**Background**

Households with hard floors want daily dust, hair and crumbs dealt with unattended. We need a round robot vacuum mop: a cordless floor robot that sweeps, sucks and wipes in one pass. It competes at the cheap end of the market, so cost matters more than cleaning power or route planning.

**Goals**

- Clean flat hard floors at 0.15 m/s or faster, and leave walls and furniture legs without help.
- Reach dirt at least 25 mm beyond its body, along skirtings and in corners.
- Pick up dust, hair, fine sand and light crumbs of about 1 mm; hold at least 80 ml of dirt.
- Wipe with a washable cloth, dry or damp.
- Run 1.6 hours per charge on about 3 W at 3.7 V nominal, and recharge within 4 hours.
- Empty and re-cloth without tools; change the battery with a screwdriver.

**Constraints**

- 200,000 a year.
- Must pass under furniture 75 mm off the floor. The rigid body is at most 290 mm across; soft sweeping parts may project.
- At most 700 g.
- Carried in one hand: the carrying point takes 20 N upward. The control takes a 10 N press.
- Hair will jam moving parts while nobody is watching; this must not overheat anything.
- Charges from a 5 V USB supply through a lead with a 3.5 x 1.3 mm barrel plug.
- Indoor use, with dust, hair and damp underneath.
- The maker is a small-appliance firm with assembly lines and a toolroom. It can call on suppliers of castings, pressed and turned metal, plastics, rubber, textiles, springs, electronics, motors, batteries and standard hardware.

The designer's answer:

## What the numbers ask for

At 580 g the robot weighs 5.7 N. The hard cases are a blocked wheel, a brush full of hair, and a 20 N pull on the handle. Three watts must cover travel, sweeping and suction, so every drive has to be frugal. At 200,000 a year moulds pay for themselves; extra motors and sensors do not, so only safety can justify one.

## Getting away from a wall without sensing it

| Choice | Options | Verdict |
|---|---|---|
| Steering | Two driven wheels with bump switches | Loses: second motor and gearbox, reversing circuits |
| | **One motor in a free-swivelling turret** | The blocked wheel itself turns the turret |
| Reduction | Upright motor, spur gears | Loses: 30:1 takes three stages of about 3.1:1 |
| | **Level motor, worm** | One stage, though it passes only 40% |
| Brush drive | A motor at each brush | Loses: two more motors |
| | **Belts from the turret's shaft** | Span up to 78 mm, and slip when jammed |
| Blower | Scroll on edge | Loses: 70 mm high, with 66 mm left inside a 75 mm body after 6 mm of ground clearance and two walls |
| | **Scroll flat, under the bin** | Fits, but makes the bin shallow at the rear |

The turret stands 78 mm ahead of centre and two free wheels 62 mm behind it. With the weight near the middle, the turret carries 5.7 × 62/140 = 2.5 N. At a friction of 0.6 its tyres slip at 1.5 N, or 15 mN·m on the axle.

An upright shaft runs down the turret's pivot, and its 12-tooth pinion drives a 16-tooth crown wheel on the axle. While the tyres roll, they hold the turret's heading. When they slip, the pinion carries the turret round with 15 × 12/16 = 11 mN·m. The greased swivel should take about 3 mN·m, or 8 if it runs dry; both are still to be measured.

The swivel is a neck of 4.6 mm, 11.4 mm long, with 0.2 mm of play. It therefore cocks by about 1°.

## One motor for wheels and brushes

- **Speed:** 7,500 rpm through 30:1 and 16/12 gives 188 rpm. On 20 mm tyres that is 0.2 m/s.
- **Worm efficiency:** the lead angle is 4.8° and the friction angle about 7°, so tan 4.8°/tan 11.8° = 40%.
- **Running torque:** 0.9 mN·m × 30 × 0.4 = 11 mN·m on the shaft. The brushes take about 3. The remaining 8 × 16/12 over a 10 mm radius gives 1.1 N at the floor, against an estimated 0.5 N of drag.
- **At a wall:** the shaft needs 11 + 3 = 14 mN·m. Stall torque gives 3.5 × 30 × 0.4 = 42.

Two 23-tooth gears make the brushes turn opposite ways. Each carries a belt groove, and the 2:1 belts give 125 rpm. A belt slips at about 7 mN·m on its brush, so hair in one brush does not stop the wheels.

The brush centres lie 102 mm from the middle. With 60 mm of reach, the bristles go 102 + 60 − 130 = 32 mm past the rim diagonally ahead, and 77 + 60 − 130 = 7 mm straight to the side.

## Lifting crumbs with little suction

The 52 mm impeller at 9,000 rpm has a tip speed of 24.5 m/s. Half of ρu² is 360 Pa, so I expect about 300 Pa shut off and 1 l/s through the filter. That is weak, so the air path must be narrow.

One tube, 46 × 4 mm at its throat, is both nozzle and riser. It starts 2.5 mm over the floor. At 1 l/s it runs at 5.5 m/s in the throat and 4.9 m/s at its mouths. A 1 mm crumb of 500 kg/m³ settles at about 3 m/s, so it rises.

The tube ends in a lip 53 mm up, and a baffle turns the jet down. Below that lip the bin holds 95 ml. A weir keeps settled dirt off the 56 × 40 mm filter seat. Foam rings seal the bin to the suction slot and to the blower's eye.

A soft scraper behind the nozzle stands 1 mm off the floor. It must not touch, because its drag could swing the turret.

## Wiping without stopping the wheels

Cloth pressure costs traction twice: it adds drag and takes weight off the tyres. A 110 × 5 mm strip of foam at 1.3 kPa presses the cloth down with 0.7 N. The cloth's edges rise off the floor, so it slides in either direction. Two hook pads hold its front band.

## A handle and button that survive hands

The handle folds flush. Its flattened pivots pass keyholes when folded and lie across them when raised. At 20 N, each pivot carries 10 N. The bow sees at most 10 N × 60 mm over about 80 mm³, or 8 MPa, which is low for ABS.

The button's skirt lands on the board after 0.6 mm, before the switch goes solid at 0.8 mm. A cross of ribs on the battery bay supports the board there, so a hard press goes into the base.

## Pieces, materials and processes

| Pieces | Material | Process | What it asks of the shape |
|---|---|---|---|
| Base, top shell, lid, handle, button, grille | ABS | Injection moulding; the top shell's sprue is drilled out, the base's nut staked in | Draft, even walls, windows shut off between mould halves, slides for the lid's hooks |
| Bin, clamp strip, scroll and its cover, gear case, turret plate, battery cover | ABS | Injection moulding | Straight draw |
| Bin cover, filter frame, impeller | PP | Injection moulding | Latches that flex; impeller fed beside its hub |
| Brush hubs | PP | Injection moulding, then drilling | Solid lugs around the tuft holes |
| Turret, gear cover, worm wheel, crown wheel, drive and brush pulleys, wheels | Acetal | Injection moulding | Slides for belt grooves |
| Worm, pinion, idler pulley | PA6 | Injection moulding | Each meshes with acetal, not with its own kind |
| Scraper | TPE | Injection moulding | Flange and blade in one |
| Tyres | Natural rubber | Rubber moulding | Stretch over a bead |
| Main shaft, axle | Stainless steel 304 | Cold heading | Collar as press stop, knurled seats |
| Seals, pads, filter, hook pads | Foam, felt, hook tape | Die cutting | Flat outlines |
| Cloth | Microfibre felt | Hot forming, trimming | Large bend radii |
| Circuit board | FR4 | Etching, then placing parts | Switch, socket and lamp on the upper side |

The motors, 18650 cell with its protection board, belts, bristle bundles, switch, socket, lamp and fasteners are bought.

## Wires and protection

The board hangs from the top shell under the button, and carries the charging socket and lamp. Three pairs of 0.25 mm² wire run to the cell, drive motor and blower. Rear loops let the open top lie beside the base.

Both motors return through one shunt. A wall should draw 0.95 A and one jammed motor 1.55 A. The controller stops both motors after a second over its limit, which is 1.3 A at 3.7 V and follows the cell's voltage. A 3 A fuse guards against short circuits only: both motors stalled draw 2.5 A, so it would let a jam go on heating if the controller failed. A thermal cut-out at each motor has to be worked out.

## Building and servicing it

The gearbox and blower are built as units. In the gearbox, the shaft, pinion and pulley are pressed before the axle goes in and the turret is closed. Both units are screwed to the base, then the brush pulleys and belts are fitted. The wires are soldered, the grille is stood in place, and six screws close the shells from below.

The user lifts out the lid and bin, peels off the cloth, and changes a brush or the cell with a screwdriver.

## Check against the brief

| Target | Verdict |
|---|---|
| 0.15 m/s | Met at 3.7 V: 0.2 m/s; to be tested near the 3.0 V cut-off |
| Leaves walls and legs | To be tested: 11 mN·m against about 3 |
| 25 mm reach | Met diagonally ahead, towards corners: 32 mm. Missed to the side: 7 mm, enough only for a skirting that the body nearly touches. There, brush centre and bristles must add up to 130 + 25 = 155 mm, not 137; longer bristles alone would catch in the turret's wheels, so a new layout has to be worked out |
| Dust, hair, fine sand, 1 mm crumbs | To be tested: depends on 1 l/s |
| 80 ml of dirt | Met: 95 ml |
| Washable cloth, dry or damp | To be tested: 0.7 N on the cloth, and its glued foam strip has to survive washing |
| About 3 W at 3.7 V | Met on motor ratings: 1.3 + 1.4 = 2.7 W, to which the drop sensors' draw must be added |
| 1.6 h running | To be tested: 1.5 Ah/0.75 A = 2 h from a new cell, less what the drop sensors will take |
| 4 h charging | To be tested: 1.5 Ah/0.5 A = 3 h plus the final taper |
| Tool-free emptying and cloth; battery by screwdriver | Met: lid and bin cover snap on, the cloth peels off its hook pads, and one M2.5 screw holds the battery cover |
| Under 75 mm furniture; 290 mm body | Met: 65 mm and 260 mm |
| 700 g | To be weighed: 580 g estimated |
| 20 N on the handle | To be tested: 8 MPa in the bow; the keyhole lips need a pull test |
| 10 N on the button | To be tested: the skirt, board and ribs carry it, but the button lies outside the wheels' triangle, so from about 4 N the robot tips onto its right brush hub; a foot beside that hub has to be worked out |
| Jam without overheating | To be tested: near 3.0 V a jammed motor draws only about 1.55 × 3.0/3.7 = 1.26 A, which a fixed cut-out of 1.3 A would let through. The limit therefore falls with the cell's voltage, to 1.3 × 3.0/3.7 = 1.05 A; whether a wall, at up to 0.95 A, stays under it has to be tried on a low cell. A jammed brush just slips its belt, which makes 3.5 mN·m × 26 rad/s = 0.09 W |
| Damp underneath | Not shown: the battery cover, beside the cloth, has a 0.25 mm gap and no seal; it needs a gasket, tried with a damp cloth |
| Barrel plug, 5 V | Met: 3.5 × 1.3 mm socket for 5 V and 1 A, charging at 0.5 A |
| Low cost, 200,000 a year | Not costed: pieces, moulds and assembly still have to be priced |

Weak spots, which I accept where neither the table nor this list names a change:

- Nothing senses a stair edge, so the user must block it off. A falling robot can hit someone below, so the rim needs drop sensors that stop both motors in time, though without a reverse it then waits there to be fetched; their number and places have to be worked out, and they add cost.
- Suction is modest.
- The brushes reach only 7 mm past the sides, so dirt along a skirting can be left behind.
- The turret and brush hubs clear the floor by only 2.4 mm, so rugs are out.
- The turret's bearings are unsealed against hair. A clogged swivel would leave the tyres slipping at a wall, below the cut-out's limit, so it needs a hair guard, and the motor's heat there has to be measured.
- The cell holds 1.5 Ah, since one of 1.2 Ah would run for 1.6 hours only while new. Aged to 80%, it should still run 1.5 × 0.8/0.75 = 1.6 h, which leaves nothing for the drop sensors and has to be timed with them on.

The model that follows doesn't yet have six changes: a brush layout that reaches 25 mm to the sides, the drop sensors, the thermal cut-outs, the gasket, the hair guard and the foot. All must be built, and tested together with the cut-out and the cell, before any robot is sold.

design.py (build123d, millimetres) builds the pieces and their assembly, and ends with product, the parts list, where each made piece names the folder of its shop programs. Its other words: bodies: what moves as one, the first standing still; joins: how the copies of a body hold; joints: a tree, each at 0 in the pose drawn; holds_by: the pair that keeps a setting, or hand, or load; loose: taken away before the rest moves; flexible: thin and springy; stops: copies that meet at the end of a range; couples: gears, screws, belts and cables; rolls: how it runs on the floor; cables: drawn only; order: each copy with the way it comes from, and how far; show: about six seconds of the product at work; along: threaded on before the wire is fixed; in_place: wound, tied or threaded where it sits; yearly: how many are made in a year; spec: the ratings, loads, sizes and flows of such a product; turn: leaves its place by turning; drives: what moves each axis. Part 1 of 3:

FILE: design.py
"""Round sweeping, sucking and wiping robot. +y is forward, +x is the button's side."""
import functools
import math

from build123d import *


ADD, CUT, KEEP = Mode.ADD, Mode.SUBTRACT, Mode.INTERSECT
WALL, THIN, RIB, DRAFT, LEAD_IN = 1.6, 1.2, 1.0, 0.6, 0.3
SIDES = (-1, 1)

# Body
BODY_R, FOOT_R, KNEE_R, CHAMFER_R, SHOULDER_R = 130, 121.5, 128.2, 124, 115.4
Z_UNDER, Z_KNEE, Z_SEAM, Z_CHAMFER, Z_SHOULDER, Z_DECK = 6, 12, 25.5, 57, 62.5, 65
Z_FLOOR, SEAM, CREASE_BLEND, MOUTH_BLEND = Z_UNDER + WALL, 0.3, 4, 1
SHELL_SCREW_R, SHELL_SCREWS, Z_SHELL_BOSS, RIM_RIB_STEP = 117, 6, 42, 15
PILOT, CLEAR, BOSS_D = 1.6, 2.3, 4.4  # for the 2 mm tapping screws

# Deck, lid and handle
DECK_R, DECK_SLOPE = 107.4, 30
FRONT_LOBE, REAR_LOBE = (16, 42), (19, -31.5)  # radius, angle from +x
WAIST = ((76, 47.5), (83.6, -28.8))
NOTCH_HALF, NOTCH_Y, NOTCH_FLARE = 25.7, -94.5, 24
LID_R, LID_GAP, BEVEL_R, Z_LID, LID_T, Z_TRAY = 71.7, 0.4, 75.6, 63, 1.8, 58
LID_RECESS, LID_RECESS_Y = (58.6, 10.6), 39.8
LID_RING_R, LID_RIB_Y = 68.6, 49
HOOK, HOOK_W, HOOK_PLAY, HOOK_BARB, HOOK_RAMP, HOOK_POINT, Z_HOOK, FUNNEL = (17, 64.5), 6, 0.15, 0.9, 55, 4.5, 51, 3
LID_SCOOP, HANDLE_SCOOP = ((0, -70, 71.6), 15), ((0, 95.5, 72.8), 14.3)  # centre, radius
HANDLE_R, HANDLE_X, HANDLE_BEND, HANDLE_TAIL_Y, HANDLE_W, HANDLE_GAP = 97.5, 67.2, 38, 51, 10.4, 0.4
PIVOT_Y, Z_PIVOT, PIVOT_D, PIVOT_NOTCH_X, Z_HANDLE = 53.2, 61.7, 3.4, 59.4, 59.2
PIVOT_PLAY, PIVOT_FLATS, PIVOT_BARB, PIVOT_LIP_X, Z_TAIL_POCKET = 0.2, 2, 0.6, 60.8, 53.2
PIVOT_END_X = PIVOT_NOTCH_X - PIVOT_BARB - PIVOT_PLAY
HANDLE_SPREAD = 0.4  # more room outside the tails, which spring apart as the pivots snap in
DETENT_R, DETENT_CATCH, Z_DETENT_LIP = 2.4, 0.35, 63

# Controls and board
BUTTON, BUTTON_D, Z_BUTTON, BUTTON_TRAVEL = (101, 3.5), 17, 64.5, 0.6
BUTTON_FLOAT = 0.5  # over the cap's flange, so that it can't hold the switch down
JACK, JACK_HOLE, LAMP, LAMP_HOLE = (102.8, 24.2), 5.8, (87.8, 22.5), 3.3
BOARD, BOARD_SIZE, BOARD_HOLES, BOARD_T, Z_BOARD = (96.5, 12), (34, 50), (23, 40), 1.6, 50.9
Z_BOARD_TOP = Z_BOARD + BOARD_T
SWITCH_LEGS, JACK_LEGS, LAMP_LEGS, SWITCH_H = (6.5, 4.5), 4.6, 2.54, 5
WIRE_PAD_X, WIRE_PITCH, WIRE_PAD_Y = 82.5, 4.2, {"cell": 15.5, "drive": 6.6, "blower": -2.3}

# Grille
GRILLE_W, GRILLE_Z, GRILLE_CORNER, GRILLE_LAP = 88, (12, 52), 6, 2.5
VENT_COLUMNS, VENT_ROWS, VENT_PITCH, VENT_ARM, VENT_W, Z_VENT_TOP = 11, 7, (7.4, 5.25), 1.8, 1.4, 47.6

# Suction slot, scraper, well and bin. The bin fills the well: 200 ml in all, of which 95 hold dust under the riser's lip
SLOT_HALF, SLOT_Y, SLOT_ARC_Y = 30, (40, 50), -80
SCRAPER_Y, SCRAPER_L, SCRAPER_T, Z_SCRAPER, SQUEEZED = 35, 74, 1, 1, 0.75
STRIP_Y, STRIP_PITCH, Z_STRIP = 30.4, 32, 12.4
WELL_HALF, WELL_FRONT, WELL_STEP_Y, WELL_REAR, WELL_CORNER, WELL_WALL = 40.2, 54.3, 8.8, -55, 11, 1.6
Z_WELL_STEP, DIMPLE_X, DIMPLE_R, GRIP = 40.4, 45, 15, (1.5, 16)
SPRUE, SPRUE_HOLE = (0, 1), 6  # the top shell's sprue is drilled out of the well's floor
BIN_GAP, BIN_WALL, Z_BIN, Z_BIN_TOP = 0.4, 1.4, 16, 59.6
RISER_BORE, RISER_Y, RISER_WALL, Z_NOZZLE, Z_THROAT, Z_RISER, BAFFLE_Y = (46, 4), 44.2, 1.5, 2.5, 28, 53, 34
LATCH_W, LATCH_LUG, LATCH_BARB, Z_LATCH = 8, 0.9, 0.8, 52
FILTER, FILTER_T, FILTER_LEDGE, STUD, STUD_BARB = (56, 40), 2, 2, (5, 3), 0.5
SEAL_T, SEAL_GAP = 4, 2.7  # soft open-cell foam, squeezed by a third: about 3 N in all
Z_CHUTE, Z_EYE, Z_FILTER = Z_BIN - SEAL_GAP, Z_WELL_STEP - SEAL_GAP, Z_WELL_STEP + BIN_WALL + 1.6
Z_FRAME = Z_FILTER + SQUEEZED * FILTER_T

# Blower
BLOWER, EYE_D, Z_SCROLL, Z_SCROLL_SPLIT, Z_SCROLL_TOP = (0, -28), 28, 21, 30, 34.2
VOLUTE_SMALL, VOLUTE_LARGE, VOLUTE_FRONT = 33, 37.5, 35
DUCT_LEFT, DUCT_RIGHT, DUCT_END, TONGUE_X = 17, 28, -93, -6
SCROLL_EARS = ((27, 28, 44), (12, -32, -70), (-30, -44, 197), (-33, 21.5, 144))  # x, y, outward
SCROLL_TABS = ((33, 1, 0), (-37.5, -1, 180), (-24.1, -52, 197), (7.8, -56, 28))
IMPELLER_R, BLADES, Z_IMPELLER, BLOWER_RPM = 26, 7, 24.9, 9000
FAN_MOTOR_D, FAN_MOTOR_L, FAN_SHAFT_L, FAN_MOTOR_HOLES, SPRING_WASHER_T = 24.4, 12.3, 9, 16, 0.5  # 300 size motor

# Turret and gearbox
TURRET, TURRET_R, TURRET_OPENING = (0, 78), 18.6, 39
WHEEL_R, WHEEL_X, WHEEL_W, RIM_R = 10, 11.5, 4, 8
Z_PLATE, Z_TURRET_TOP, Z_CASE, Z_CASE_TOP = 2.4, 21.8, 22.2, 23.6
NECK_D, NECK_PLAY, NECK_L, THRUST_R, END_PLAY = 4.6, 0.2, 11.4, 3.6, 0.25
PLATE_SCREW, PLATE_BOSS_D, Z_PLATE_SEAT, AXLE_WALL_X = (6.1, 8.7), 6, 4.2, (7.7, 9.1)
SHAFT_D, RUN_D, TIGHT, VENT_D, AXLE_L = 2, 2.2, 0.06, 1.2, 25.6
SEAT_D, COLLAR_D, COLLAR_T, CROWN_SEAT_X = 2.4, 3.5, 0.8, (3.8, 6.8)
MODULE, PRESSURE_ANGLE, WORM_WHEEL_TEETH, PULLEY_TEETH = 0.5, 20, 30, 23
BEVEL_MODULE, PINION_TEETH, CROWN_TEETH, BEVEL_FACE = 0.7, 12, 16, 2.2
PINION_BACK, CROWN_BACK, WORM_WHEEL_W = 7, 5.8, 3
GATE_PIP_D, PINION_GATE_R, CROWN_GATE_R, GATE_ROOM = 1.2, 1.35, 2.6, 1  # the gears' gates keep off their thrust faces
WORM_PITCH_D, WORM_L, WORM_START, WORM_GAP = 6, 11, 2.1, 0.4
WORM_OFFSET = (WORM_PITCH_D + MODULE * WORM_WHEEL_TEETH) / 2
MOTOR_ANGLE, MOTOR_FACE, MOTOR_RPM = 52, 9.5, 7500
MOTOR_W, MOTOR_H, MOTOR_L = 20, 15, 25  # 130 size motor
Z_NECK = Z_CASE + NECK_L
Z_COLLAR = Z_NECK + END_PLAY + COLLAR_T
Z_MOTOR = Z_COLLAR + WORM_WHEEL_W / 2
Z_GEAR_ROOF, Z_PULLEY_GEAR, Z_BELT, Z_PULLEY_TOP, Z_SHAFT = 41.7, 42.5, 46.7, 48.4, (15, 47.6)
CASE_SCREW, CASE_PIN_X = (20, 13), 22.5
COVER_SCREWS = ((13, -3.4), (13, 24.4))  # along and across the motor
IDLER, Z_IDLER_POST = (TURRET[0] - MODULE * PULLEY_TEETH, TURRET[1]), Z_PULLEY_TOP + 0.15

# Brushes, which the user fits
BRUSH, BRUSH_R, TUFTS, TUFT_DROOP, TUFT_BEND, TUFT_ROOT, TUFT_D, Z_TUFT = (77, 67), 60, 6, 9, 4, 9, 2.4, 5.65
BRUSH_PHASE = {-1: 6, 1: 40}
HUB_R, HUB_RING_R, Z_HUB, Z_HUB_SEAT, DRUM_D, Z_DRUM = 16.5, 9.3, (2.4, 11), 6, 42, 13
SMALL_GROOVE_D, LARGE_GROOVE_D, PULLEY_D, PULLEY_H, BELT = 8.5, 18, 21, 3.6, 1
SPINDLE_D, SPINDLE_FLATS = 6, 4.2
CLIP_GROOVE_D, CLIP_T, Z_CLIP = 4, 0.7, 12.05  # groove for a DIN 6799 clip

# Rear wheels, hook pads and cloth
ROLLER, ROLLER_R, ROLLER_W, ROLLER_POCKET, ROLLER_PIN_L = (70, -62), 13, 8, (12.6, 29), 20
PIN_SEAT_X = (ROLLER_POCKET[0] / 2 + 1.5, ROLLER_PIN_L / 2 + 0.3)
Z_FINGER, FINGER_T = 7, 0.95
PAD, PAD_SIZE, PAD_T = (64, 15.5), (25, 31), 1
CLOTH_T, CLOTH_Y, CLOTH_BEND_R, CLOTH_RAMP, CLOTH_SOLE = 1.5, (-46, PAD[1] + PAD_SIZE[1] / 2), 12, 20, 26
CLOTH_W, Z_CLOTH = 2 * PAD[0] + PAD_SIZE[0], Z_UNDER - PAD_T - CLOTH_T
CLOTH_FOAM = (110, 5, 6)  # very soft, 1.3 kPa when squeezed by a quarter: 0.7 N on the floor, and 0.9 N if the cloth is 1 thicker

# Battery bay
BAY, BAY_SIZE, BAY_LEDGE, COVER_T, Z_BAY_TOP = (95, 0), (30, 74), 0.8, 1.4, 26.1
BAY_SCREW_Y, TONGUE_W, BAY_WIRE_HOLE = -42.5, 12, (85, 30)
NUT, NUT_FLATS, NUT_T, Z_NUT = (BAY[0], BAY[1] + BAY_SCREW_Y), 5, 2, Z_UNDER + COVER_T + WALL
CELL_D, CELL_L, CELL_X, CELL_Y = 18.4, 68, 99.4, -2  # 18650 cell with its protection board
CELL_PAD = (12, 12, 6)  # foam, squeezed by a third; the bay takes cells up to 70 long
WIRE_CLIPS, BAY_CLIP, WIRE_D = ((56, 40), (34, 92), (56, -40)), (BAY_WIRE_HOLE[0], 21), 1.3

WHEEL_RATIO = WORM_WHEEL_TEETH * CROWN_TEETH / PINION_TEETH


# ---------------------------------------------------------------- features

def polar(r, angle, centre=(0, 0)):
    return centre[0] + r * math.cos(math.radians(angle)), centre[1] + r * math.sin(math.radians(angle))


def lean(height, angle=DRAFT):
    return abs(height) * math.tan(math.radians(angle))


def both(place):
    return [(s * place[0], *place[1:]) for s in SIDES]


def drafted(plan, z0, z1, angle=DRAFT):
    """The plan at z0, drawn to z1 and narrowing on the way."""
    way = (0, 0, math.copysign(1, z1 - z0))
    with BuildPart() as body:
        extrude(plan.moved(Pos(0, 0, z0)), amount=abs(z1 - z0), dir=way)
        if angle:
            draft(body.faces() - body.faces().filter_by(Axis.Z), Plane((0, 0, z0), z_dir=way), angle)
    return body.part


def turned(*outline):
    """An outline of (r, z) turned about z."""
    with BuildPart() as body:
        with BuildSketch(Plane.XZ):
            Polygon(*outline, align=None)
        revolve(axis=Axis.Z)
    return body.part


def post(d, z0, z1, angle=DRAFT):
    """A post or core pin, d across at z0 and narrowing toward z1."""
    return turned((0, z0), (d / 2, z0), (d / 2 - lean(z1 - z0, angle), z1), (0, z1))


def rod(d, z0, z1):
    return post(d, z0, z1, 0)


def lead_in(d, z, way):
    """The chamfer at the mouth of a bore that runs from z, up (1) or down (-1)."""
    return turned((0, z), (d / 2 + LEAD_IN, z), (d / 2 - LEAD_IN, z + 2 * way * LEAD_IN), (0, z + 2 * way * LEAD_IN))


def press_bore(mouth, end, out):
    """For a wheel on the end of a shaft: a lead-in, a cone on which the shaft's chamfer stops at end, and a hole for an anvil pin."""
    r, way = (SHAFT_D - TIGHT) / 2, math.copysign(1, end - mouth)
    cone = lambda radius: (radius, end + way * (SHAFT_D / 2 - LEAD_IN - radius))
    return turned((0, mouth), (r + LEAD_IN, mouth), (r, mouth + way * LEAD_IN), cone(r), cone(VENT_D / 2), (VENT_D / 2, out), (0, out))


def blended_recess(d, top):
    """A round recess in the underside, with a rounded mouth."""
    r, z = d / 2, Z_UNDER + MOUTH_BLEND
    with BuildPart() as recess:
        with BuildSketch(Plane.XZ):
            with BuildLine():
                RadiusArc((r + MOUTH_BLEND + 0.2, Z_UNDER), (r, z), 1.25 * MOUTH_BLEND)
                Polyline((r, z), (r - lean(top - z, 1), top), (0, top), (0, Z_UNDER - 1), (r + MOUTH_BLEND + 0.2, Z_UNDER - 1), (r + MOUTH_BLEND + 0.2, Z_UNDER))
            make_face()
        revolve(axis=Axis.Z)
    return recess.part


def tapered(*levels):
    """Through rectangles (xs, ys, z)."""
    with BuildPart() as body:
        for xs, ys, z in levels:
            with BuildSketch(Plane.XY.offset(z)):
                with Locations((sum(xs) / 2, sum(ys) / 2)):
                    Rectangle(abs(xs[1] - xs[0]), abs(ys[1] - ys[0]))
        loft(ruled=True)
    return body.part


def block(xs, ys, z0, z1, angle=0, corner=0):
    with BuildSketch() as plan:
        with Locations((sum(xs) / 2, sum(ys) / 2)):
            Rectangle(abs(xs[1] - xs[0]), abs(ys[1] - ys[0]))
        if corner:
            fillet(plan.vertices(), corner)
    return drafted(plan.sketch, z0, z1, angle)


def span(width, middle=0):
    return middle - width / 2, middle + width / 2


def ball(centre, r):
    with BuildPart() as body:
        with Locations(centre):
            Sphere(r)
    return body.part


def along_x(solid, at=(0, 0, 0)):
    return solid.moved(Location(at, (0, 90, 0)))


def flank(module, teeth, thickness, r):
    """Half the angle that an involute tooth takes up at radius r."""
    involute = lambda a: math.tan(a) - a
    pitch, angle = module * teeth / 2, math.radians(PRESSURE_ANGLE)
    return math.degrees(thickness / (2 * pitch) + involute(angle) - involute(math.acos(min(1, pitch * math.cos(angle) / r))))


def spur_plan(teeth, backlash):
    """Involute teeth, the first on +x."""
    pitch = MODULE * teeth / 2
    root, tip = pitch - 1.25 * MODULE, pitch + MODULE
    half = lambda r: flank(MODULE, teeth, math.pi * MODULE / 2 - backlash, r)
    radii = (root, pitch - 0.2 * MODULE, tip)
    with BuildSketch() as plan:
        with BuildLine():
            for k in range(teeth):
                at = 360 * k / teeth
                for s in SIDES:
                    ThreePointArc(*[polar(r, at + s * half(r)) for r in radii])
                Line(polar(tip, at - half(tip)), polar(tip, at + half(tip)))
                Line(polar(root, at + half(root)), polar(root, at + 360 / teeth - half(root)))
        make_face()
    return plan.sketch


def bevel_wheel(teeth, mate, back, gate_r, backlash=0.1):
    """A straight bevel wheel: its apex at the origin, its back at z = back, a tooth gap on +x, and a pip for the gate inside its toe."""
    m, cone = BEVEL_MODULE, math.atan2(teeth, mate)
    distance, virtual = m * math.hypot(teeth, mate) / 2, teeth / math.cos(cone)
    pitch, toe = m * virtual / 2, 1 - BEVEL_FACE / distance
    place = lambda up, f=1: (f * (distance * math.sin(cone) + up * math.cos(cone)), f * (distance * math.cos(cone) - up * math.sin(cone)))
    tip, toe_tip, toe_root = place(0.9 * m), place(0.9 * m, toe), place(-1.6 * m, toe)

    def gap_section(f):
        side = [polar(r, 180 / virtual - flank(m, virtual, math.pi * m / 2 - backlash, r)) for r in (pitch - 1.2 * m, pitch, pitch + 1.1 * m)]
        left, right = ([Vector(place(u - pitch, f)[0], s * f * v, place(u - pitch, f)[1]) for u, v in side] for s in SIDES)
        return Wire([Edge.make_three_point_arc(*left), Edge.make_line(left[2], right[2]), Edge.make_three_point_arc(*right[::-1]), Edge.make_line(right[0], left[0])])

    with BuildPart() as wheel:
        add(turned((0, toe_root[1]), toe_root, toe_tip, tip, (tip[0], back), (0, back)))
        with PolarLocations(0, teeth):
            add(Solid.make_loft([gap_section(0.55), gap_section(1.6)], ruled=True), mode=CUT)
        with Locations((gate_r, 0)):
            add(post(GATE_PIP_D, toe_root[1], toe_tip[1], 2))
    return wheel.part


def belt_groove(d):
    """The groove for a square belt, about z = Z_BELT."""
    floor, mouth = BELT / 2 + 0.1, BELT / 2 + 0.5
    return turned((d / 2, Z_BELT - floor), (d / 2 + 3, Z_BELT - mouth), (d / 2 + 3, Z_BELT + mouth), (d / 2, Z_BELT + floor))


# ---------------------------------------------------------------- skin

@functools.cache
def lower_hull(inset, top=Z_SEAM):
    knee, seam, foot = (KNEE_R - inset, Z_KNEE + 0.2 * inset), (BODY_R - inset, Z_SEAM), (FOOT_R, Z_UNDER + inset)
    with BuildPart() as hull:
        with BuildSketch(Plane.XZ):
            with BuildLine():
                RadiusArc(foot, knee, -(7.2 - inset))
                RadiusArc(knee, seam, -66)
                Polyline(seam, *([(seam[0], top)] if top > Z_SEAM else []), (0, top), (0, foot[1]), foot)
            make_face()
        revolve(axis=Axis.Z)
    return hull.part


@functools.cache
def upper_hull(inset, bottom=Z_SEAM):
    seam, crease = (BODY_R - inset, Z_SEAM), (CHAMFER_R - 0.85 * inset, Z_CHAMFER - 0.65 * inset)
    shoulder = (SHOULDER_R - 0.3 * inset, Z_SHOULDER - inset)
    with BuildPart() as hull:
        with BuildSketch(Plane.XZ) as outline:
            with BuildLine():
                RadiusArc(seam, crease, -98)
                Polyline(crease, shoulder, (0, shoulder[1]), (0, bottom), *([(seam[0], bottom)] if bottom < Z_SEAM else []), seam)
            make_face()
            if not inset:
                fillet(outline.vertices().sort_by_distance((*crease, 0))[0], CREASE_BLEND)
        revolve(axis=Axis.Z)
    return hull.part


def deck_plan(grow):
    """The deck's outline: two arcs about the middle, four lobes, a waist and the rear notch."""
    r = DECK_R + grow
    (x0, y0), (x1, y1) = WAIST
    waist = lambda y: (x0 + grow + (x1 - x0) * (y - y0) / (y1 - y0), y)
    notch = (NOTCH_HALF - 0.65 * grow, NOTCH_Y - grow)
    flare = polar(30, NOTCH_FLARE - 90, notch)
    with BuildSketch() as plan:
        Circle(r)
        for s in SIDES:
            front, rear = (polar(DECK_R - size, angle) for size, angle in (FRONT_LOBE, REAR_LOBE))
            bay = [polar(140, REAR_LOBE[1]), polar(140, FRONT_LOBE[1]), front, waist(y0 + 6), waist(y1 - 6), rear]
            Polygon(*[(s * x, y) for x, y in bay[::s]], align=None, mode=CUT)
            for (size, _), (x, y) in ((FRONT_LOBE, front), (REAR_LOBE, rear)):
                with Locations((s * x, y)):
                    Circle(size + grow)
        Polygon(notch, (-notch[0], notch[1]), (-flare[0], flare[1]), flare, align=None, mode=CUT)
        fillet(plan.vertices().group_by(Axis.Y)[0], 2.5 + grow)
    return plan.sketch


def handle_plan(width, spread=0):
    """A bow of three arcs with two short straight tails, whose outer edges each stand further out by spread."""
    with BuildSketch() as plan:
        with BuildLine():
            for off, leg in ((-width / 2, HANDLE_X), (width / 2, HANDLE_X + spread)):
                x = leg - HANDLE_BEND
                y = math.sqrt((HANDLE_R - HANDLE_BEND) ** 2 - x ** 2)
                blend = math.degrees(math.atan2(y, x))
                ThreePointArc(*[polar(HANDLE_R + off, a) for a in (blend, 90, 180 - blend)])
                for s in SIDES:
                    Line((s * (leg + off), HANDLE_TAIL_Y), (s * (leg + off), y))
                    ThreePointArc(*[(s * u, v) for u, v in (polar(HANDLE_BEND + off, a, (x, y)) for a in (0, blend / 2, blend))])
            for x, y in both((HANDLE_X + spread / 2, HANDLE_TAIL_Y)):
                ThreePointArc(*[polar((width + spread) / 2, a, (x, y)) for a in (0, -90, 180)])
        make_face()
    return plan.sketch


def well_plan(grow, rear, rear_corner):
    """The bin's well at the tray's level; its front is concentric with the suction slot's."""
    with BuildSketch() as plan:
        with Locations((0, SLOT_ARC_Y)):
            Circle(WELL_FRONT + grow - SLOT_ARC_Y)
        with Locations((0, rear - grow)):
            Rectangle(2 * (WELL_HALF + grow), 150, align=(Align.CENTER, Align.MIN), mode=KEEP)
        fillet(plan.vertices().group_by(Axis.Y)[-1], WELL_CORNER + grow)
        fillet(plan.vertices().group_by(Axis.Y)[0], rear_corner + grow)
    return plan.sketch


def well(grow, z_deep, z_step, top=Z_TRAY):
    """Deep in front, shallow over the blower."""
    spread = lean(top - Z_TRAY, 1)
    with BuildSketch() as behind:
        with Locations((0, WELL_STEP_Y - grow + lean(Z_TRAY - z_deep, 1))):
            Rectangle(120, 90, align=(Align.CENTER, Align.MAX))
    with BuildPart() as body:
        add(drafted(well_plan(grow + spread, WELL_REAR, WELL_CORNER), top, z_deep, 1))
        add(drafted(behind.sketch, z_deep, z_step, 1), mode=CUT)
    return body.part


def tail_pocket(x, grow):
    """The room for a tail of the raised handle; its front wall is the handle's stop."""
    with BuildPart() as pocket:
        add(drafted(handle_plan(HANDLE_W + 2 * (HANDLE_GAP + grow), HANDLE_SPREAD), Z_DECK, Z_TAIL_POCKET - grow, 1))
        add(block(span(20, x), (40, PIVOT_Y + Z_PIVOT - Z_HANDLE + 0.06 + grow), Z_DECK, Z_TAIL_POCKET - grow, 0.5), mode=KEEP)
    return pocket.part


@functools.cache
def top_skin(inset):
    """The top shell's outside; with an inset, the room under it."""
    step, lid, bevel = Z_DECK - Z_SHOULDER, LID_R + LID_GAP + inset, BEVEL_R + 0.5 * inset
    with BuildPart() as deck:
        loft([deck_plan(0.2 + grow - 0.6 * inset).moved(Pos(0, 0, z - inset)) for grow, z in ((lean(step, DECK_SLOPE), Z_SHOULDER), (0, Z_DECK))], ruled=True)
        if not inset:
            fillet(deck.edges().group_by(Axis.Z)[-1], 0.8)
    with BuildPart() as skin:
        add([upper_hull(inset, Z_SEAM - bool(inset)), deck.part])
        add(turned((0, Z_TRAY - inset), (lid, Z_TRAY - inset), (lid + 0.1, Z_LID - 0.6 * inset), (bevel, Z_DECK - inset), (0, Z_DECK - inset)), mode=CUT)
        add(drafted(handle_plan(HANDLE_W + 2 * (HANDLE_GAP + inset), HANDLE_SPREAD), Z_DECK, Z_HANDLE - inset, 1), mode=CUT)
        for s in SIDES:
            add(tail_pocket(s * HANDLE_X, inset), mode=CUT)
        add(ball(LID_SCOOP[0], LID_SCOOP[1] + inset), mode=CUT)
        add(ball(HANDLE_SCOOP[0], HANDLE_SCOOP[1] + inset) & block(span(40), (75, HANDLE_R + inset), Z_TRAY - 5, Z_DECK + 1), mode=CUT)
    return skin.part


def grille_window(grow, open_bottom=0):
    """The grille's outline, drawn through the rear wall. It is widest at the shell joint, for draft."""
    half, low, high = GRILLE_W / 2 + grow, GRILLE_Z[0] - grow - open_bottom, GRILLE_Z[1] + grow
    side = [(half - lean(Z_SEAM - low, 1.5), low), (half, Z_SEAM), (half - lean(high - Z_SEAM, 1.5), high)]
    with BuildPart() as window:
        with BuildSketch(Plane.XZ.offset(105)) as outline:
            Polygon(*side, *[(-x, z) for x, z in side[::-1]], align=None)
            rows = outline.vertices().group_by(Axis.Y)
            fillet(rows[0] + rows[-1], GRILLE_CORNER + grow)
        extrude(amount=60)
    return window.part


@functools.cache
def hull(inset):
    with BuildPart() as body:
        add([lower_hull(inset), upper_hull(inset)])
    return body.part


# ---------------------------------------------------------------- shells

def slot_plan(grow):
    with BuildSketch() as plan:
        with Locations((0, SLOT_ARC_Y)):
            Circle(SLOT_Y[1] + grow - SLOT_ARC_Y)
        with Locations((0, SLOT_Y[0] - grow)):
            Rectangle(2 * (SLOT_HALF + grow), 30, align=(Align.CENTER, Align.MIN), mode=KEEP)
        fillet(plan.vertices(), 2 + grow)
    return plan.sketch


def roller_pocket(grow, z0):
    """A rear wheel's closed arch, about the wheel's own upright."""
    width, length = (size + 2 * grow for size in ROLLER_POCKET)
    with BuildPart() as crown:
        with BuildSketch():
            with BuildLine():
                ThreePointArc((-width / 2 - 1, length / 2 - 2.2), (0, length / 2 + 0.3), (width / 2 + 1, length / 2 - 2.2))
                Polyline((width / 2 + 1, length / 2 - 2.2), (width / 2 + 1, 0), (-width / 2 - 1, 0), (-width / 2 - 1, length / 2 - 2.2))
            make_face()
        revolve(axis=Axis.X, revolution_arc=180)
        extrude(crown.faces().filter_by(Axis.Z), amount=ROLLER_R, dir=(0, 0, -1))
    with BuildPart() as pocket:
        add(block(span(width), span(length), z0, ROLLER_R + length, 1, 4 + grow))
        add(crown.part.moved(Pos(0, 0, ROLLER_R)), mode=KEEP)
    return pocket.part


def pin_seat():
    """Beside a wheel pocket, on +x: a slot under the pocket's wall, then a barbed finger under a window. The finger gives 0.4, at 2.2% of strain."""
    inner, (middle, outer), top = ROLLER_POCKET[0] / 2 - 1, PIN_SEAT_X, ROLLER_R + 3
    back = 1.25 + FINGER_T
    with BuildPart() as seat:
        for xs, ys in (((middle, middle + 1), (0.1, back + 1)), ((outer, outer + 2), (0.1, back + 1)), ((middle, outer + 2), (back, back + 1.2))):  # slits that set the finger free
            add(block(xs, ys, Z_FINGER, top, -DRAFT))
        split(bisect_by=Plane.YZ.offset(middle))
        with BuildSketch(Plane.YZ.offset(inner)):
            Polygon((-1.3, Z_UNDER), (1.3, Z_UNDER), (1, ROLLER_R), (-1, ROLLER_R), align=None)
            with Locations((0, ROLLER_R)):
                Circle(1)
        extrude(amount=middle - inner)
        finger = [(1.3, Z_UNDER), (1.2, ROLLER_R - 2.2), (0.62, ROLLER_R - 1.1), (0.62, ROLLER_R - 0.8), (1.2, ROLLER_R - 0.1), (1.25, top)]
        with BuildSketch(Plane.YZ.offset(middle)):
            Polygon(*finger, (-1.08, top), (-1.02, ROLLER_R - 0.9), (-1.3, Z_UNDER), align=None)
        extrude(amount=outer - middle)
    return seat.part


def bay_mouth(grow):
    """The battery cover's outline, with its screw tab and the root of its tongue."""
    with BuildSketch() as plan:
        RectangleRounded(BAY_SIZE[0] + 2 * grow, BAY_SIZE[1] + 2 * grow, 1 + grow)
        with Locations((0, BAY_SCREW_Y + 4)):
            SlotCenterToCenter(8, 9.4 + 2 * grow, rotation=90)
        with Locations((0, BAY_SIZE[1] / 2)):
            Rectangle(TONGUE_W + 2 * grow, 2.4 + 2 * grow)
    return plan.sketch


def shell_screws():
    return [polar(SHELL_SCREW_R, 360 * k / SHELL_SCREWS) for k in range(SHELL_SCREWS)]


def case_screws():
    return [(sx * CASE_SCREW[0], sy * CASE_SCREW[1]) for sx in SIDES for sy in SIDES]


def moved_by(places, by):
    return [(p[0] + by[0], p[1] + by[1]) for p in places]


def strip_screws():
    return [(k * STRIP_PITCH, STRIP_Y) for k in (-1, 0, 1)]


def board_holes(sides=SIDES):
    return [(sx * BOARD_HOLES[0] / 2, sy * BOARD_HOLES[1] / 2) for sx in sides for sy in SIDES]


def grille_stop(radius, xs, z0, z1):
    """A curved rib just inside the grille."""
    with BuildPart() as rib:
        add(turned((radius - THIN - 2 * lean(z1 - z0), z0), (radius, z0), (radius - lean(z1 - z0), z1), (radius - THIN - lean(z1 - z0), z1)))
        add(block(xs, (-135, -100), z0, z1, DRAFT), mode=KEEP)
    return rib.part


@functools.cache
def base_body():
    root = Z_FLOOR - 0.4
    bay_w, bay_l = (size - 2 * BAY_LEDGE for size in BAY_SIZE)
    z_cover, bay_front = Z_UNDER + COVER_T, BAY_SIZE[1] / 2
    with BuildPart() as rim_work:  # all that runs into the wall
        rib_angles = [a for a in range(0, 360, RIM_RIB_STEP) if a % 60 and abs(a - 270) > 20 and abs(abs(a - 90) - 45) > 1]
        with Locations([Rot(0, 0, a) for a in rib_angles]):
            add(block((BODY_R - 6, BODY_R + 2), span(RIB + 0.4), Z_UNDER, Z_SEAM, DRAFT))
        with PolarLocations(0, SHELL_SCREWS):
            add(block((SHELL_SCREW_R, BODY_R + 2), span(RIB + 0.4), Z_UNDER, Z_SEAM - 1, DRAFT))
        with Locations(both(BRUSH)):
            add(post(DRUM_D + 2 * WALL, Z_UNDER, Z_DRUM + WALL, 1))
        add(grille_stop(124.4, span(GRILLE_W - 12), Z_UNDER, GRILLE_Z[0] + 3))
        for x in (-30, 0, 30):  # noses behind the grille's lower edge
            stop, nose = -math.sqrt(123.9 ** 2 - x ** 2), -math.sqrt(126.4 ** 2 - (abs(x) + 0.6) ** 2)
            add([block(span(THIN, x), (y, stop), Z_UNDER, top, DRAFT) for y, top in ((nose, GRILLE_Z[0] + 2), (-BODY_R, GRILLE_Z[0]))])
        add(lower_hull(WALL / 2), mode=KEEP)
    with BuildPart() as base:
        add(lower_hull(0))
        chamfer(base.edges().group_by(Axis.Z)[-1], SEAM)
        add(lower_hull(WALL, Z_SEAM + 1), mode=CUT)
        add(grille_window(0), mode=CUT)
        add(rim_work.part)
        with Locations([Rot(0, 0, a) for a in rib_angles]):  # tabs that centre the top shell
            add(block((BODY_R - 4.6, BODY_R - WALL - 0.25), span(RIB), Z_SEAM, Z_SEAM + 2.5))
        with Locations(shell_screws()):
            add(post(8, root, Z_SHELL_BOSS))
            add(post(5.3, Z_UNDER, Z_SHELL_BOSS - 2), mode=CUT)
            add(rod(2.5, Z_UNDER, Z_SHELL_BOSS), mode=CUT)
        # brush drums and spindle bearings
        z_bearing = Z_BELT - PULLEY_H / 2 - 0.2
        with Locations(both(BRUSH)):
            add(post(SPINDLE_D + 3.4, Z_DRUM + 1, z_bearing))
            add(blended_recess(DRUM_D, Z_DRUM), mode=CUT)
            add([post(SPINDLE_D + 0.2, z_bearing, Z_UNDER, 0.5), lead_in(SPINDLE_D + 0.2, z_bearing, -1)], mode=CUT)
        # rear wheel pockets
        with Locations(both(ROLLER)):
            add(roller_pocket(1.4, Z_UNDER))
            add(block(span(ROLLER_PIN_L + 3.4), span(4.8), root, ROLLER_R + 2.4, DRAFT))
            add(roller_pocket(0, Z_UNDER), mode=CUT)
            with PolarLocations(0, 2):
                add(pin_seat(), mode=CUT)
        # battery bay
        with Locations(BAY):
            add(block(span(bay_w + 2 * WALL + 0.4), span(bay_l + 2 * WALL + 0.4), root, Z_BAY_TOP + 1.4, DRAFT, 2.2))
            with Locations((0, BAY_SCREW_Y)):
                add([block(span(12.4), (-6.2, 6), root, z_cover + WALL, 0, 5.5), rod(8.4, root, Z_NUT + NUT_T + 0.5)])
            add(drafted(bay_mouth(0), Z_UNDER, z_cover, 0), mode=CUT)
            add(block(span(bay_w), span(bay_l), z_cover, Z_BAY_TOP, DRAFT, 0.8), mode=CUT)
            add(block(span(TONGUE_W), (bay_front - 2, bay_front + 1.2), Z_UNDER, Z_FLOOR + 2.2), mode=CUT)
            with Locations((0, BAY_SCREW_Y)):
                add(rod(2.8, Z_UNDER, 12), mode=CUT)
        add(nut_pocket(), mode=CUT)
        add(block(span(RIB + 0.25, CELL_X - CELL_D / 2 - 0.75), (-26, 26), Z_BAY_TOP + 0.4, 14, DRAFT))
        # a cross of ribs stands under the switch, and leads a tread on the button into the bay's walls
        head = [span(4, place) for place in BUTTON]
        add(tapered((span(bay_w + WALL, BAY[0]), span(WALL, BUTTON[1]), Z_BAY_TOP + 1), (head[0], span(THIN - 0.05, BUTTON[1]), Z_BOARD)))
        add(tapered((span(WALL, BUTTON[0]), span(14, BUTTON[1]), Z_BAY_TOP + 1), (span(THIN - 0.05, BUTTON[0]), head[1], Z_BOARD)))
        add(block(span(6, BAY_WIRE_HOLE[0]), span(9, BAY_WIRE_HOLE[1]), Z_BAY_TOP - 1, Z_BAY_TOP + 2), mode=CUT)
        # seat of the bin's well, suction chute and scraper
        foot = WELL_WALL - lean(Z_TRAY - Z_FLOOR, 1) + 0.25
        add(drafted(well_plan(foot + RIB, WELL_STEP_Y, 0), root, Z_FLOOR + 2, 0))
        add(drafted(well_plan(foot, WELL_STEP_Y, 0), Z_FLOOR, Z_FLOOR + 3, 0), mode=CUT)
        add(drafted(slot_plan(1.4), root, Z_CHUTE))
        add(drafted(slot_plan(0), Z_UNDER, Z_CHUTE), mode=CUT)
        add(block(span(SCRAPER_L + 0.4), span(SCRAPER_T + 0.2, SCRAPER_Y), Z_UNDER, Z_FLOOR), mode=CUT)
        add(block(span(SCRAPER_L - 4), span(RIB, STRIP_Y - 6), root, Z_FLOOR + 2))
        # screw posts for the scraper, the gearbox and the blower
        for places, top, depth in ((strip_screws(), Z_STRIP, 5.4), (moved_by(case_screws(), TURRET), Z_CASE, 7), (moved_by(SCROLL_EARS, BLOWER), Z_SCROLL_SPLIT - 1.4, 7.5)):
            with Locations(places):
                add(post(BOSS_D + lean(top - root), root, top))
                add(post(PILOT, top, top - depth, 0.5), mode=CUT)
        with Locations(TURRET):
            add(blended_recess(TURRET_OPENING, Z_FLOOR), mode=CUT)
            with Locations(both((CASE_PIN_X, 0))):
                add(rod(2.4, Z_UNDER, Z_FLOOR), mode=CUT)
        for places, z in ((WIRE_CLIPS, Z_FLOOR), ([BAY_CLIP], Z_BAY_TOP + 1.4)):
            with Locations(places):
                with GridLocations(WIRE_D + 1.5, 1, 2, 1):
                    add(block(span(1.4), span(4), z - 0.4, z + 4.5, DRAFT))
    return base.part


def nut_pocket():
    """For an ISO 4032 M2.5 nut."""
    with BuildSketch() as plan:
        with Locations(NUT):
            RegularPolygon(NUT_FLATS / 2 + 0.1, 6, major_radius=False)
    return drafted(plan.sketch, Z_NUT, Z_NUT + NUT_T + 1, 0)


def base_with_lugs(ys, z0, z1):
    with BuildPart() as base:
        add(base_body())
        with Locations(NUT):
            with PolarLocations(0, 2):
                add(block(span(2.4), ys, z0, z1))
    return base.part


def base_blank():
    """As moulded, with two pips beside the nut's pocket."""
    return base_with_lugs((NUT_FLATS / 2 + 0.1, NUT_FLATS / 2 + 1.1), Z_NUT + NUT_T + 0.5, Z_NUT + NUT_T + 0.9)


def make_base():
    """The pips are heat-staked over the nut"""
    return base_with_lugs((NUT_FLATS / 2 - 0.7, NUT_FLATS / 2 + 0.1), Z_NUT + NUT_T, Z_NUT + NUT_T + 0.5)


def hook_funnel(grow):
    """Leads a hook of the lid to its catch, which is the funnel's lower rim."""
    catch = HOOK[1] + HOOK_PLAY
    level = lambda flare, z: (span(HOOK_W + 0.6 + 2 * flare), (catch - THIN - HOOK_BARB - 0.6 - flare, catch + flare), z)
    return tapered(level(grow, Z_HOOK), level(grow + FUNNEL, Z_TRAY))


def hook_places():
    return [Rot(0, 0, turn) * Pos(x, 0) for turn in (0, 180) for x, _ in both(HOOK)]


def latch_places():
    """On the well's front and rear wall, with x outward."""
    return [Location((0, WELL_FRONT), 90), Location((0, WELL_REAR), -90)]


def pivot_window(s):
    """Under the keyhole, for the steel that forms its lips."""
    return block((s * PIVOT_END_X, s * PIVOT_LIP_X), span(PIVOT_D + PIVOT_PLAY, PIVOT_Y), Z_PIVOT, Z_TAIL_POCKET - 2 * WALL, -DRAFT)


def pivot_seat(s):
    """A cradle for the pivot's root, a keyhole for its flats, and room under the deck for its tip."""
    bore, wall = PIVOT_D + PIVOT_PLAY, HANDLE_X - HANDLE_W / 2
    wide, throat = span(bore + 0.1, PIVOT_Y), span(PIVOT_FLATS + PIVOT_PLAY, PIVOT_Y)
    xs = lambda a, b: (s * a, s * b)
    with BuildPart() as seat:
        add(along_x(rod(bore, *xs(PIVOT_END_X, wall)), (0, PIVOT_Y, Z_PIVOT)))
        add(tapered((xs(PIVOT_LIP_X, wall), span(bore, PIVOT_Y), Z_PIVOT), (xs(PIVOT_LIP_X, wall), wide, Z_DECK)))
        add(tapered((xs(PIVOT_NOTCH_X, wall), throat, Z_PIVOT), (xs(PIVOT_NOTCH_X, wall), throat, Z_DECK - 1), (xs(PIVOT_NOTCH_X - 0.2, wall), wide, Z_DECK)))
        add(pivot_window(s))
    return seat.part


def detent_window():
    """In the front wall of the handle's groove; the handle's bead catches under its upper edge."""
    y = HANDLE_R + HANDLE_W / 2 + HANDLE_GAP
    return block(span(2 * DETENT_R), (y - 0.3, y + WALL + 0.3), Z_DETENT_LIP, Z_HANDLE - 2 * WALL, -DRAFT)


def top_shell_blank():
    """As moulded, without its sprue."""
    ceiling = Z_SHOULDER - WALL
    with BuildPart() as rim_work:  # all that hangs from the sloping rim
        with PolarLocations(0, SHELL_SCREWS):
            with Locations((SHELL_SCREW_R, 0)):
                add(post(5.2, Z_SHOULDER, Z_SHELL_BOSS))
            add(block((SHELL_SCREW_R, BODY_R + 2), span(RIB + 0.35), Z_SHOULDER, Z_SHELL_BOSS + 3, DRAFT))
        for x in (-24, 0, 24):  # ribs behind the grille's upper edge
            add(block(span(RIB + 0.25, x), (-math.sqrt(121.7 ** 2 - (abs(x) + 0.7) ** 2), -114), Z_SHOULDER, GRILLE_Z[1] - 2, DRAFT))
        with Locations(moved_by(board_holes([1]), BOARD)):  # gussets that take a hard press of the button
            add(block((0, (BOARD_SIZE[0] - BOARD_HOLES[0]) / 2 - 0.2), span(RIB + 0.25), Z_SHOULDER, Z_BOARD_TOP, DRAFT))
        add(upper_hull(WALL / 2), mode=KEEP)
    dimples = both((DIMPLE_X, 0, Z_TRAY + 1.5))
    with BuildPart() as shell:
        add(top_skin(0))
        chamfer(shell.edges().group_by(Axis.Z)[0], SEAM)
        add(top_skin(WALL), mode=CUT)
        add(grille_window(0), mode=CUT)
        add(rim_work.part)
        with Locations(shell_screws()):
            add(post(1.8, Z_SHELL_BOSS, Z_SHELL_BOSS + 16, 0.5), mode=CUT)
        # the bin's well, open below, with a finger dimple on each side and a hole over the blower's eye
        add(well(WELL_WALL, Z_FLOOR + 0.2, Z_WELL_STEP - WELL_WALL))
        for centre in dimples:
            add(ball(centre, DIMPLE_R + WELL_WALL) & block(span(140), span(60), Z_WELL_STEP, Z_TRAY - 0.5))
            add(ball(centre, DIMPLE_R), mode=CUT)
        with Locations(latch_places()):  # room for the latches of the bin's cover
            add(block((0.5, 2.6 + WALL), span(LATCH_W + 2 + 2 * WALL), Z_TRAY, Z_LATCH - 3.4 - WALL, 1))
            add(block((-2, 2.6), span(LATCH_W + 2), Z_TRAY, Z_LATCH - 3.4, 1), mode=CUT)
        add(well(0, Z_UNDER, Z_WELL_STEP), mode=CUT)
        with Locations(BLOWER):
            add(rod(EYE_D + 14, Z_WELL_STEP - WELL_WALL, Z_WELL_STEP), mode=CUT)
        with Locations(hook_places()):
            add(hook_funnel(WALL))
            add(hook_funnel(0), mode=CUT)
        for s in SIDES:
            add(block((s * (PIVOT_NOTCH_X - 2.4), s * PIVOT_LIP_X), span(PIVOT_D + 3.2, PIVOT_Y), Z_DECK - WALL + 0.2, Z_HANDLE - 0.6, DRAFT))
            add(pivot_seat(s), mode=CUT)
        add(detent_window(), mode=CUT)
        # board posts, button, charging socket and lamp
        with Locations(moved_by(board_holes(), BOARD)):
            add(post(BOSS_D + 0.2, ceiling + 0.3, Z_BOARD_TOP))
            add(post(PILOT, Z_BOARD_TOP, ceiling - 0.4, 0.5), mode=CUT)
        with Locations(BUTTON):
            with Locations(both((2.2, -BUTTON_D / 2 - 2.8))):  # the cap's key runs between these ribs
                add(block(span(RIB), span(2.4), ceiling + 0.2, ceiling - 2.6))
        with Locations(LAMP):
            add(post(LAMP_HOLE + 2.4, ceiling + 0.2, ceiling - 2.4, 0))
        for place, d, depth in ((JACK, JACK_HOLE, 3), (LAMP, LAMP_HOLE, 3), (BUTTON, BUTTON_D + 0.4, 0)):
            with Locations(place):
                add(turned((0, ceiling - depth), (d / 2, ceiling - depth), (d / 2, Z_SHOULDER - 0.9), (d / 2 + 1, Z_SHOULDER), (0, Z_SHOULDER)), mode=CUT)
    return shell.part


def make_top_shell():
    with BuildPart() as shell:
        add(top_shell_blank())
        with Locations(SPRUE):
            add(rod(SPRUE_HOLE, Z_WELL_STEP - WELL_WALL, Z_WELL_STEP), mode=CUT)
    return shell.part


def lid_hook():
    """Its point finds the funnel from 3.5 aside or 4 degrees off. The ramps let go at about 8 N in the scoop"""
    under, y, tip = Z_LID - LID_T, HOOK[1], Z_HOOK - HOOK_POINT
    root = Z_HOOK + lean(HOOK_PLAY, 90 - HOOK_RAMP)
    crest = root - lean(HOOK_BARB, 90 - HOOK_RAMP)
    width = lambda z: span(HOOK_W - 2 * lean(under - z))
    with BuildPart() as hook:
        with BuildSketch(Plane.YZ):
            Polygon((y - THIN - 0.05, under), (y, under), (y, root), (y + HOOK_BARB, crest), (y + HOOK_BARB - 0.05, crest - 0.4), (y - 0.5, tip), (y - THIN + 0.1, tip), align=None)
        extrude(amount=HOOK_W, both=True)
        add(tapered((width(under), (0, LID_R), under), (width(crest - 0.4), (0, LID_R), crest - 0.4), (span(2), (0, LID_R), tip)), mode=KEEP)
    return hook.part


def make_lid():
    under, outer = Z_LID - LID_T, LID_RING_R + THIN / 2
    with BuildPart() as lid:
        add(turned((outer - THIN, under), (outer, under), (outer - 0.05, Z_TRAY), (outer - THIN + 0.05, Z_TRAY)))
        add(block(span(2 * (HOOK[0] + FUNNEL) + HOOK_W + 4), span(2 * LID_R), Z_TRAY, under, 0), mode=CUT)
        add(rod(2 * LID_R, under, Z_LID))
        fillet(lid.edges().group_by(Axis.Z)[-1], 0.8)
        with BuildSketch(Plane.XY.offset(Z_LID)):
            with Locations((0, LID_RECESS_Y)):
                SlotOverall(*LID_RECESS)
        extrude(amount=-0.7, mode=CUT)
        with GridLocations(1, 2 * LID_RIB_Y, 1, 2):  # ribs near the hooks hold the bin down on its seals
            add(block(span(50), span(RIB), under, Z_BIN_TOP + THIN))
        with Locations(hook_places()):
            add(lid_hook())
    return lid.part


def handle_pivot(s):
    """Folded, its flats pass the keyhole's lips, and its ramped tip snaps under the deck as the bow spreads by 0.6 a side, at 6 N.
    Raised, it lies across the keyhole, whose lips carry the robot"""
    r, root, tip = PIVOT_D / 2, HANDLE_X - HANDLE_W / 2 + 1, PIVOT_NOTCH_X - PIVOT_BARB
    with BuildPart() as flats:
        with BuildSketch(Plane.XZ):
            Polygon(*[(s * x, z) for x, z in ((root, PIVOT_D), (tip, PIVOT_D), (tip, 0), (tip + 1.2, -r - 0.4), (root, -r - 0.4))], align=None)
        extrude(amount=PIVOT_FLATS / 2, both=True)
        add(along_x(rod(PIVOT_D, s * tip, s * root)), mode=KEEP)
        add(along_x(rod(PIVOT_D, s * (PIVOT_LIP_X + PIVOT_PLAY), s * root)))
    return flats.part

def make_handle():
    top, crest = Z_DECK - 0.1, HANDLE_R + HANDLE_W / 2
    with BuildPart() as handle:
        add(drafted(handle_plan(HANDLE_W), Z_PIVOT, top, 1))
        fillet(handle.edges().group_by(Axis.Z)[-1], 1.2)
        add(drafted(handle_plan(HANDLE_W), Z_PIVOT, Z_HANDLE, 1))
        add(ball((0, crest + HANDLE_GAP + DETENT_CATCH - DETENT_R, Z_PIVOT), DETENT_R))  # this bead keeps it folded, up to about 4 N
        add(drafted(handle_plan(HANDLE_W - 2 * 1.8), Z_HANDLE, top - 1.9, 1), mode=CUT)  # cored from below
        with Locations((0, PIVOT_Y, Z_PIVOT)):
            add([handle_pivot(s) for s in SIDES])
    return handle.part


def make_button():
    ceiling, plunger = Z_SHOULDER - WALL - BUTTON_FLOAT, Z_BOARD_TOP + SWITCH_H
    with BuildPart() as button:
        add(post(BUTTON_D + 0.05, ceiling, Z_BUTTON))
        fillet(button.edges().group_by(Axis.Z)[-1], 0.9)
        add([rod(BUTTON_D + 2.4, ceiling - THIN, ceiling), block(span(3), (-BUTTON_D / 2 - 3.8, 0), ceiling - THIN, ceiling)])
        add(post(BUTTON_D, ceiling - THIN, Z_BOARD_TOP + BUTTON_TRAVEL))  # this skirt lands on the board before the switch is solid
        add(post(BUTTON_D - 2.5, Z_BOARD_TOP + BUTTON_TRAVEL, Z_BUTTON - 1.5), mode=CUT)
        add(post(4.6, Z_BUTTON - 1.4, plunger))  # the stem stands on the switch's plunger
        add(post(2, plunger, Z_BUTTON - 1.5), mode=CUT)
        with BuildSketch(Plane.XY.offset(Z_BUTTON)):  # sunk on and off sign
            Circle(3.5)
            Circle(2.8, mode=CUT)
            with Locations((-3, 0)):
                Rectangle(3, 2.8, mode=CUT)
            with Locations((-1.9, 0)):
                SlotOverall(4.4, 0.7)
        extrude(amount=-0.3, mode=CUT)
    return button.part


def make_grille():
    vents = [((k - (n - 1) / 2) * VENT_PITCH[0], Z_VENT_TOP - row * VENT_PITCH[1]) for row in range(VENT_ROWS) for n in [VENT_COLUMNS - row % 2] for k in range(n)]
    with BuildSketch() as vent:
        with PolarLocations(VENT_ARM / 2, 3, start_angle=30):
            SlotCenterToCenter(VENT_ARM + 0.5, VENT_W)
        Circle(VENT_W * 0.7)
    with BuildPart() as flange:  # lies behind both shells
        add(grille_window(GRILLE_LAP) & block(span(120), (-140, -100), GRILLE_Z[0] + 3.5, Z_DECK))
        add(grille_window(-1.3, 10), mode=CUT)
        add(hull(WALL), mode=KEEP)
        add(hull(WALL + THIN), mode=CUT)
    with BuildPart() as grille:
        add(grille_window(-0.15))
        add(hull(0), mode=KEEP)
        add(hull(WALL), mode=CUT)
        add(flange.part)
        extrude([Plane.XZ.offset(110) * Pos(x, z) * vent.face() for x, z in vents], amount=25, mode=CUT)
    return grille.part


def make_battery_cover():
    front, top = BAY_SIZE[1] / 2, Z_UNDER + COVER_T
    with BuildPart() as cover:
        add(drafted(bay_mouth(-0.25), Z_UNDER, top, 0))
        add(block(span(TONGUE_W - 0.5), (front - 0.6, front + 0.95), top, Z_FLOOR + 0.1))
        add(block(span(TONGUE_W - 0.5), (front - 0.6, front + 3), Z_FLOOR + 0.1, Z_FLOOR + 1.3))
        with Locations((0, BAY_SCREW_Y)):
            add(rod(2.9, Z_UNDER, top), mode=CUT)
    return cover.part


def make_scraper():
    """Soft blade with a flange. Its edge stays off the floor as the base sags, and its ends rise clear of the tufts"""
    front, top = SCRAPER_Y + SCRAPER_T / 2, Z_FLOOR + SCRAPER_T
    with BuildPart() as scraper:
        with BuildSketch(Plane.XZ.offset(-front)):
            side = [(RISER_BORE[0] / 2 + 0.5, Z_SCRAPER), (RISER_BORE[0] / 2 + 3, 1.5), (SCRAPER_L / 2 - 0.2, 3), (SCRAPER_L / 2, Z_FLOOR)]
            Polygon(*side, *[(-x, z) for x, z in side[::-1]], align=None)
        extrude(amount=SCRAPER_T)
        add(block(span(SCRAPER_L), span(SCRAPER_T, SCRAPER_Y), Z_FLOOR, 0, 0.5), mode=KEEP)
        add(block(span(SCRAPER_L), (2 * STRIP_Y - front, front), Z_FLOOR, top))
        with Locations(strip_screws()):
            add(rod(BOSS_D + 0.4, Z_FLOOR, top), mode=CUT)
    return scraper.part


def make_clamp_strip():
    ys, foot = (2 * STRIP_Y - SCRAPER_Y - SCRAPER_T / 2, SCRAPER_Y + SCRAPER_T / 2), Z_FLOOR + SQUEEZED * SCRAPER_T
    with BuildPart() as strip:
        add(block(span(SCRAPER_L), ys, foot, Z_STRIP + THIN, 1, 2))
        add(block(span(SCRAPER_L - 2 * THIN), (ys[0] + THIN, ys[1] - THIN), foot, Z_STRIP, 1, 0.8), mode=CUT)
        with Locations(strip_screws()):
            add(rod(CLEAR, Z_STRIP, Z_STRIP + THIN), mode=CUT)
    return strip.part


# ---------------------------------------------------------------- bin

def filter_window(z0, z1):
    return block(span(FILTER[0] - 2 * FILTER_LEDGE), span(FILTER[1] - 2 * FILTER_LEDGE), z0, z1, 0, 2)


def stud_hole(grow, z0, z1):
    return block(span(STUD[0] + 2 * grow), span(STUD[1] + 0.2 + 2 * grow), z0, z1)


def riser_plan(grow):
    with BuildSketch() as plan:
        with Locations((0, RISER_Y)):
            SlotOverall(*[size + 2 * grow for size in RISER_BORE])
    return plan.sketch


def make_bin():
    floor, shelf = Z_BIN + BIN_WALL, Z_WELL_STEP + BIN_WALL
    with BuildPart() as weir:  # keeps what settles off the filter
        add(block(span(2 * WELL_HALF), span(BIN_WALL, WELL_STEP_Y + BIN_WALL - 0.1), shelf - 0.3, Z_RISER, DRAFT))
        add(well(-BIN_GAP - THIN / 2, Z_BIN, Z_WELL_STEP - 1), mode=KEEP)
    with BuildPart() as tub:
        add(well(-BIN_GAP, Z_BIN, Z_WELL_STEP, Z_BIN_TOP))
        add(well(-BIN_GAP - BIN_WALL, floor, shelf, Z_BIN_TOP), mode=CUT)
        add(weir.part)
        # One narrow tube is nozzle and riser: 1 l/s runs through it at 5 m/s or more, which lifts sand and crumbs of 1 mm. Its high lip keeps them in.
        add([drafted(riser_plan(RISER_WALL), Z_BIN, Z_NOZZLE, 0.5), drafted(riser_plan(RISER_WALL), floor, Z_RISER, 0.5)])
        chamfer(tub.faces().sort_by(Axis.Z)[0].outer_wire().edges(), 0.5)
        add([drafted(riser_plan(0), Z_THROAT, z, -0.5) for z in (Z_NOZZLE, Z_RISER)], mode=CUT)
        with Locations(latch_places()):  # lugs for the cover's latches
            add(block((-1, LATCH_LUG - BIN_GAP), span(LATCH_W), Z_BIN_TOP, Z_LATCH, DRAFT))
        with PolarLocations(0, 2):  # ledges over the finger dimples, to lift it by
            add(block((WELL_HALF - 1, WELL_HALF - BIN_GAP + GRIP[0]), span(GRIP[1]), Z_BIN_TOP, Z_TRAY, DRAFT, 0.6))
        with Locations(BLOWER):  # filter seat: a collar, a ledge and bars over the outlet
            add(block(span(FILTER[0] + 2 * WALL), span(FILTER[1] + 2 * WALL), shelf, Z_FILTER + FILTER_T + 2.6, DRAFT, 4 + WALL))
            add(block(span(FILTER[0] + 0.1), span(FILTER[1] + 0.1), Z_FILTER + FILTER_T + 2.6, Z_FILTER, DRAFT, 4), mode=CUT)
            add(filter_window(shelf, Z_FILTER), mode=CUT)
            add(rod(EYE_D, Z_WELL_STEP, shelf), mode=CUT)
            with GridLocations(1, 10, 1, 3):
                add(block(span(FILTER[0] - 2), span(BIN_WALL), shelf, Z_FILTER))
            add(stud_hole(BIN_WALL + 0.1, Z_WELL_STEP, Z_FILTER))  # the eye into which the filter frame snaps
            add(stud_hole(0.1, Z_WELL_STEP, Z_FILTER), mode=CUT)
    return tub.part


def bin_latch():
    """A thumb tab, and a barbed arm under it; lifting the tab's end lets it go."""
    side, top, tip = -BIN_GAP, Z_BIN_TOP + THIN, Z_LATCH - 2.4
    face = side + LATCH_LUG + 0.1
    with BuildPart() as arm:
        with BuildSketch(Plane.XZ):
            Polygon((face + 0.1, Z_BIN_TOP), (face + 1.4, Z_BIN_TOP), (face + 1.25, tip), (face + 0.2, tip), (face - LATCH_BARB, Z_LATCH - 0.8), (face - LATCH_BARB, Z_LATCH - 0.2), (face, Z_LATCH - 0.2), align=None)
        extrude(amount=LATCH_W, both=True)
        add(block((side - 2, side + 5), span(LATCH_W), Z_BIN_TOP, tip - 1, DRAFT), mode=KEEP)
    with BuildPart() as latch:
        add([arm.part, block((side - 2, side + 5), span(LATCH_W + 6), Z_BIN_TOP, top, 0, 1.5)])
        add(block((side, face + 0.1), span(LATCH_W), Z_BIN_TOP, top), mode=CUT)
    return latch.part


def make_bin_cover():
    plug = -BIN_GAP - BIN_WALL + lean(Z_BIN_TOP - Z_TRAY, 1)
    with BuildPart() as cover:
        add(drafted(well_plan(-BIN_GAP, WELL_REAR, WELL_CORNER), Z_BIN_TOP, Z_BIN_TOP + THIN, 0))
        add(drafted(well_plan(plug - 0.2, WELL_REAR, WELL_CORNER), Z_BIN_TOP, Z_BIN_TOP - 3, 1))
        add(drafted(well_plan(plug - RIB - 0.3, WELL_REAR, WELL_CORNER), Z_BIN_TOP - 3, Z_BIN_TOP, 1), mode=CUT)
        add(block(span(RISER_BORE[0] + 10), span(THIN, BAFFLE_Y), Z_BIN_TOP, Z_RISER - 5, DRAFT))  # turns the riser's jet down into the dust's chamber
        with Locations(latch_places()):
            add(bin_latch())
    return cover.part


def make_filter():
    with BuildPart() as sheet:
        add(block(span(FILTER[0] - 0.4), span(FILTER[1] - 0.4), 0, FILTER_T, 0, 3.8))
        add(block(span(STUD[0] + 0.4), span(STUD[1] + 0.6), 0, FILTER_T, 0, 0.5), mode=CUT)
    return sheet.part
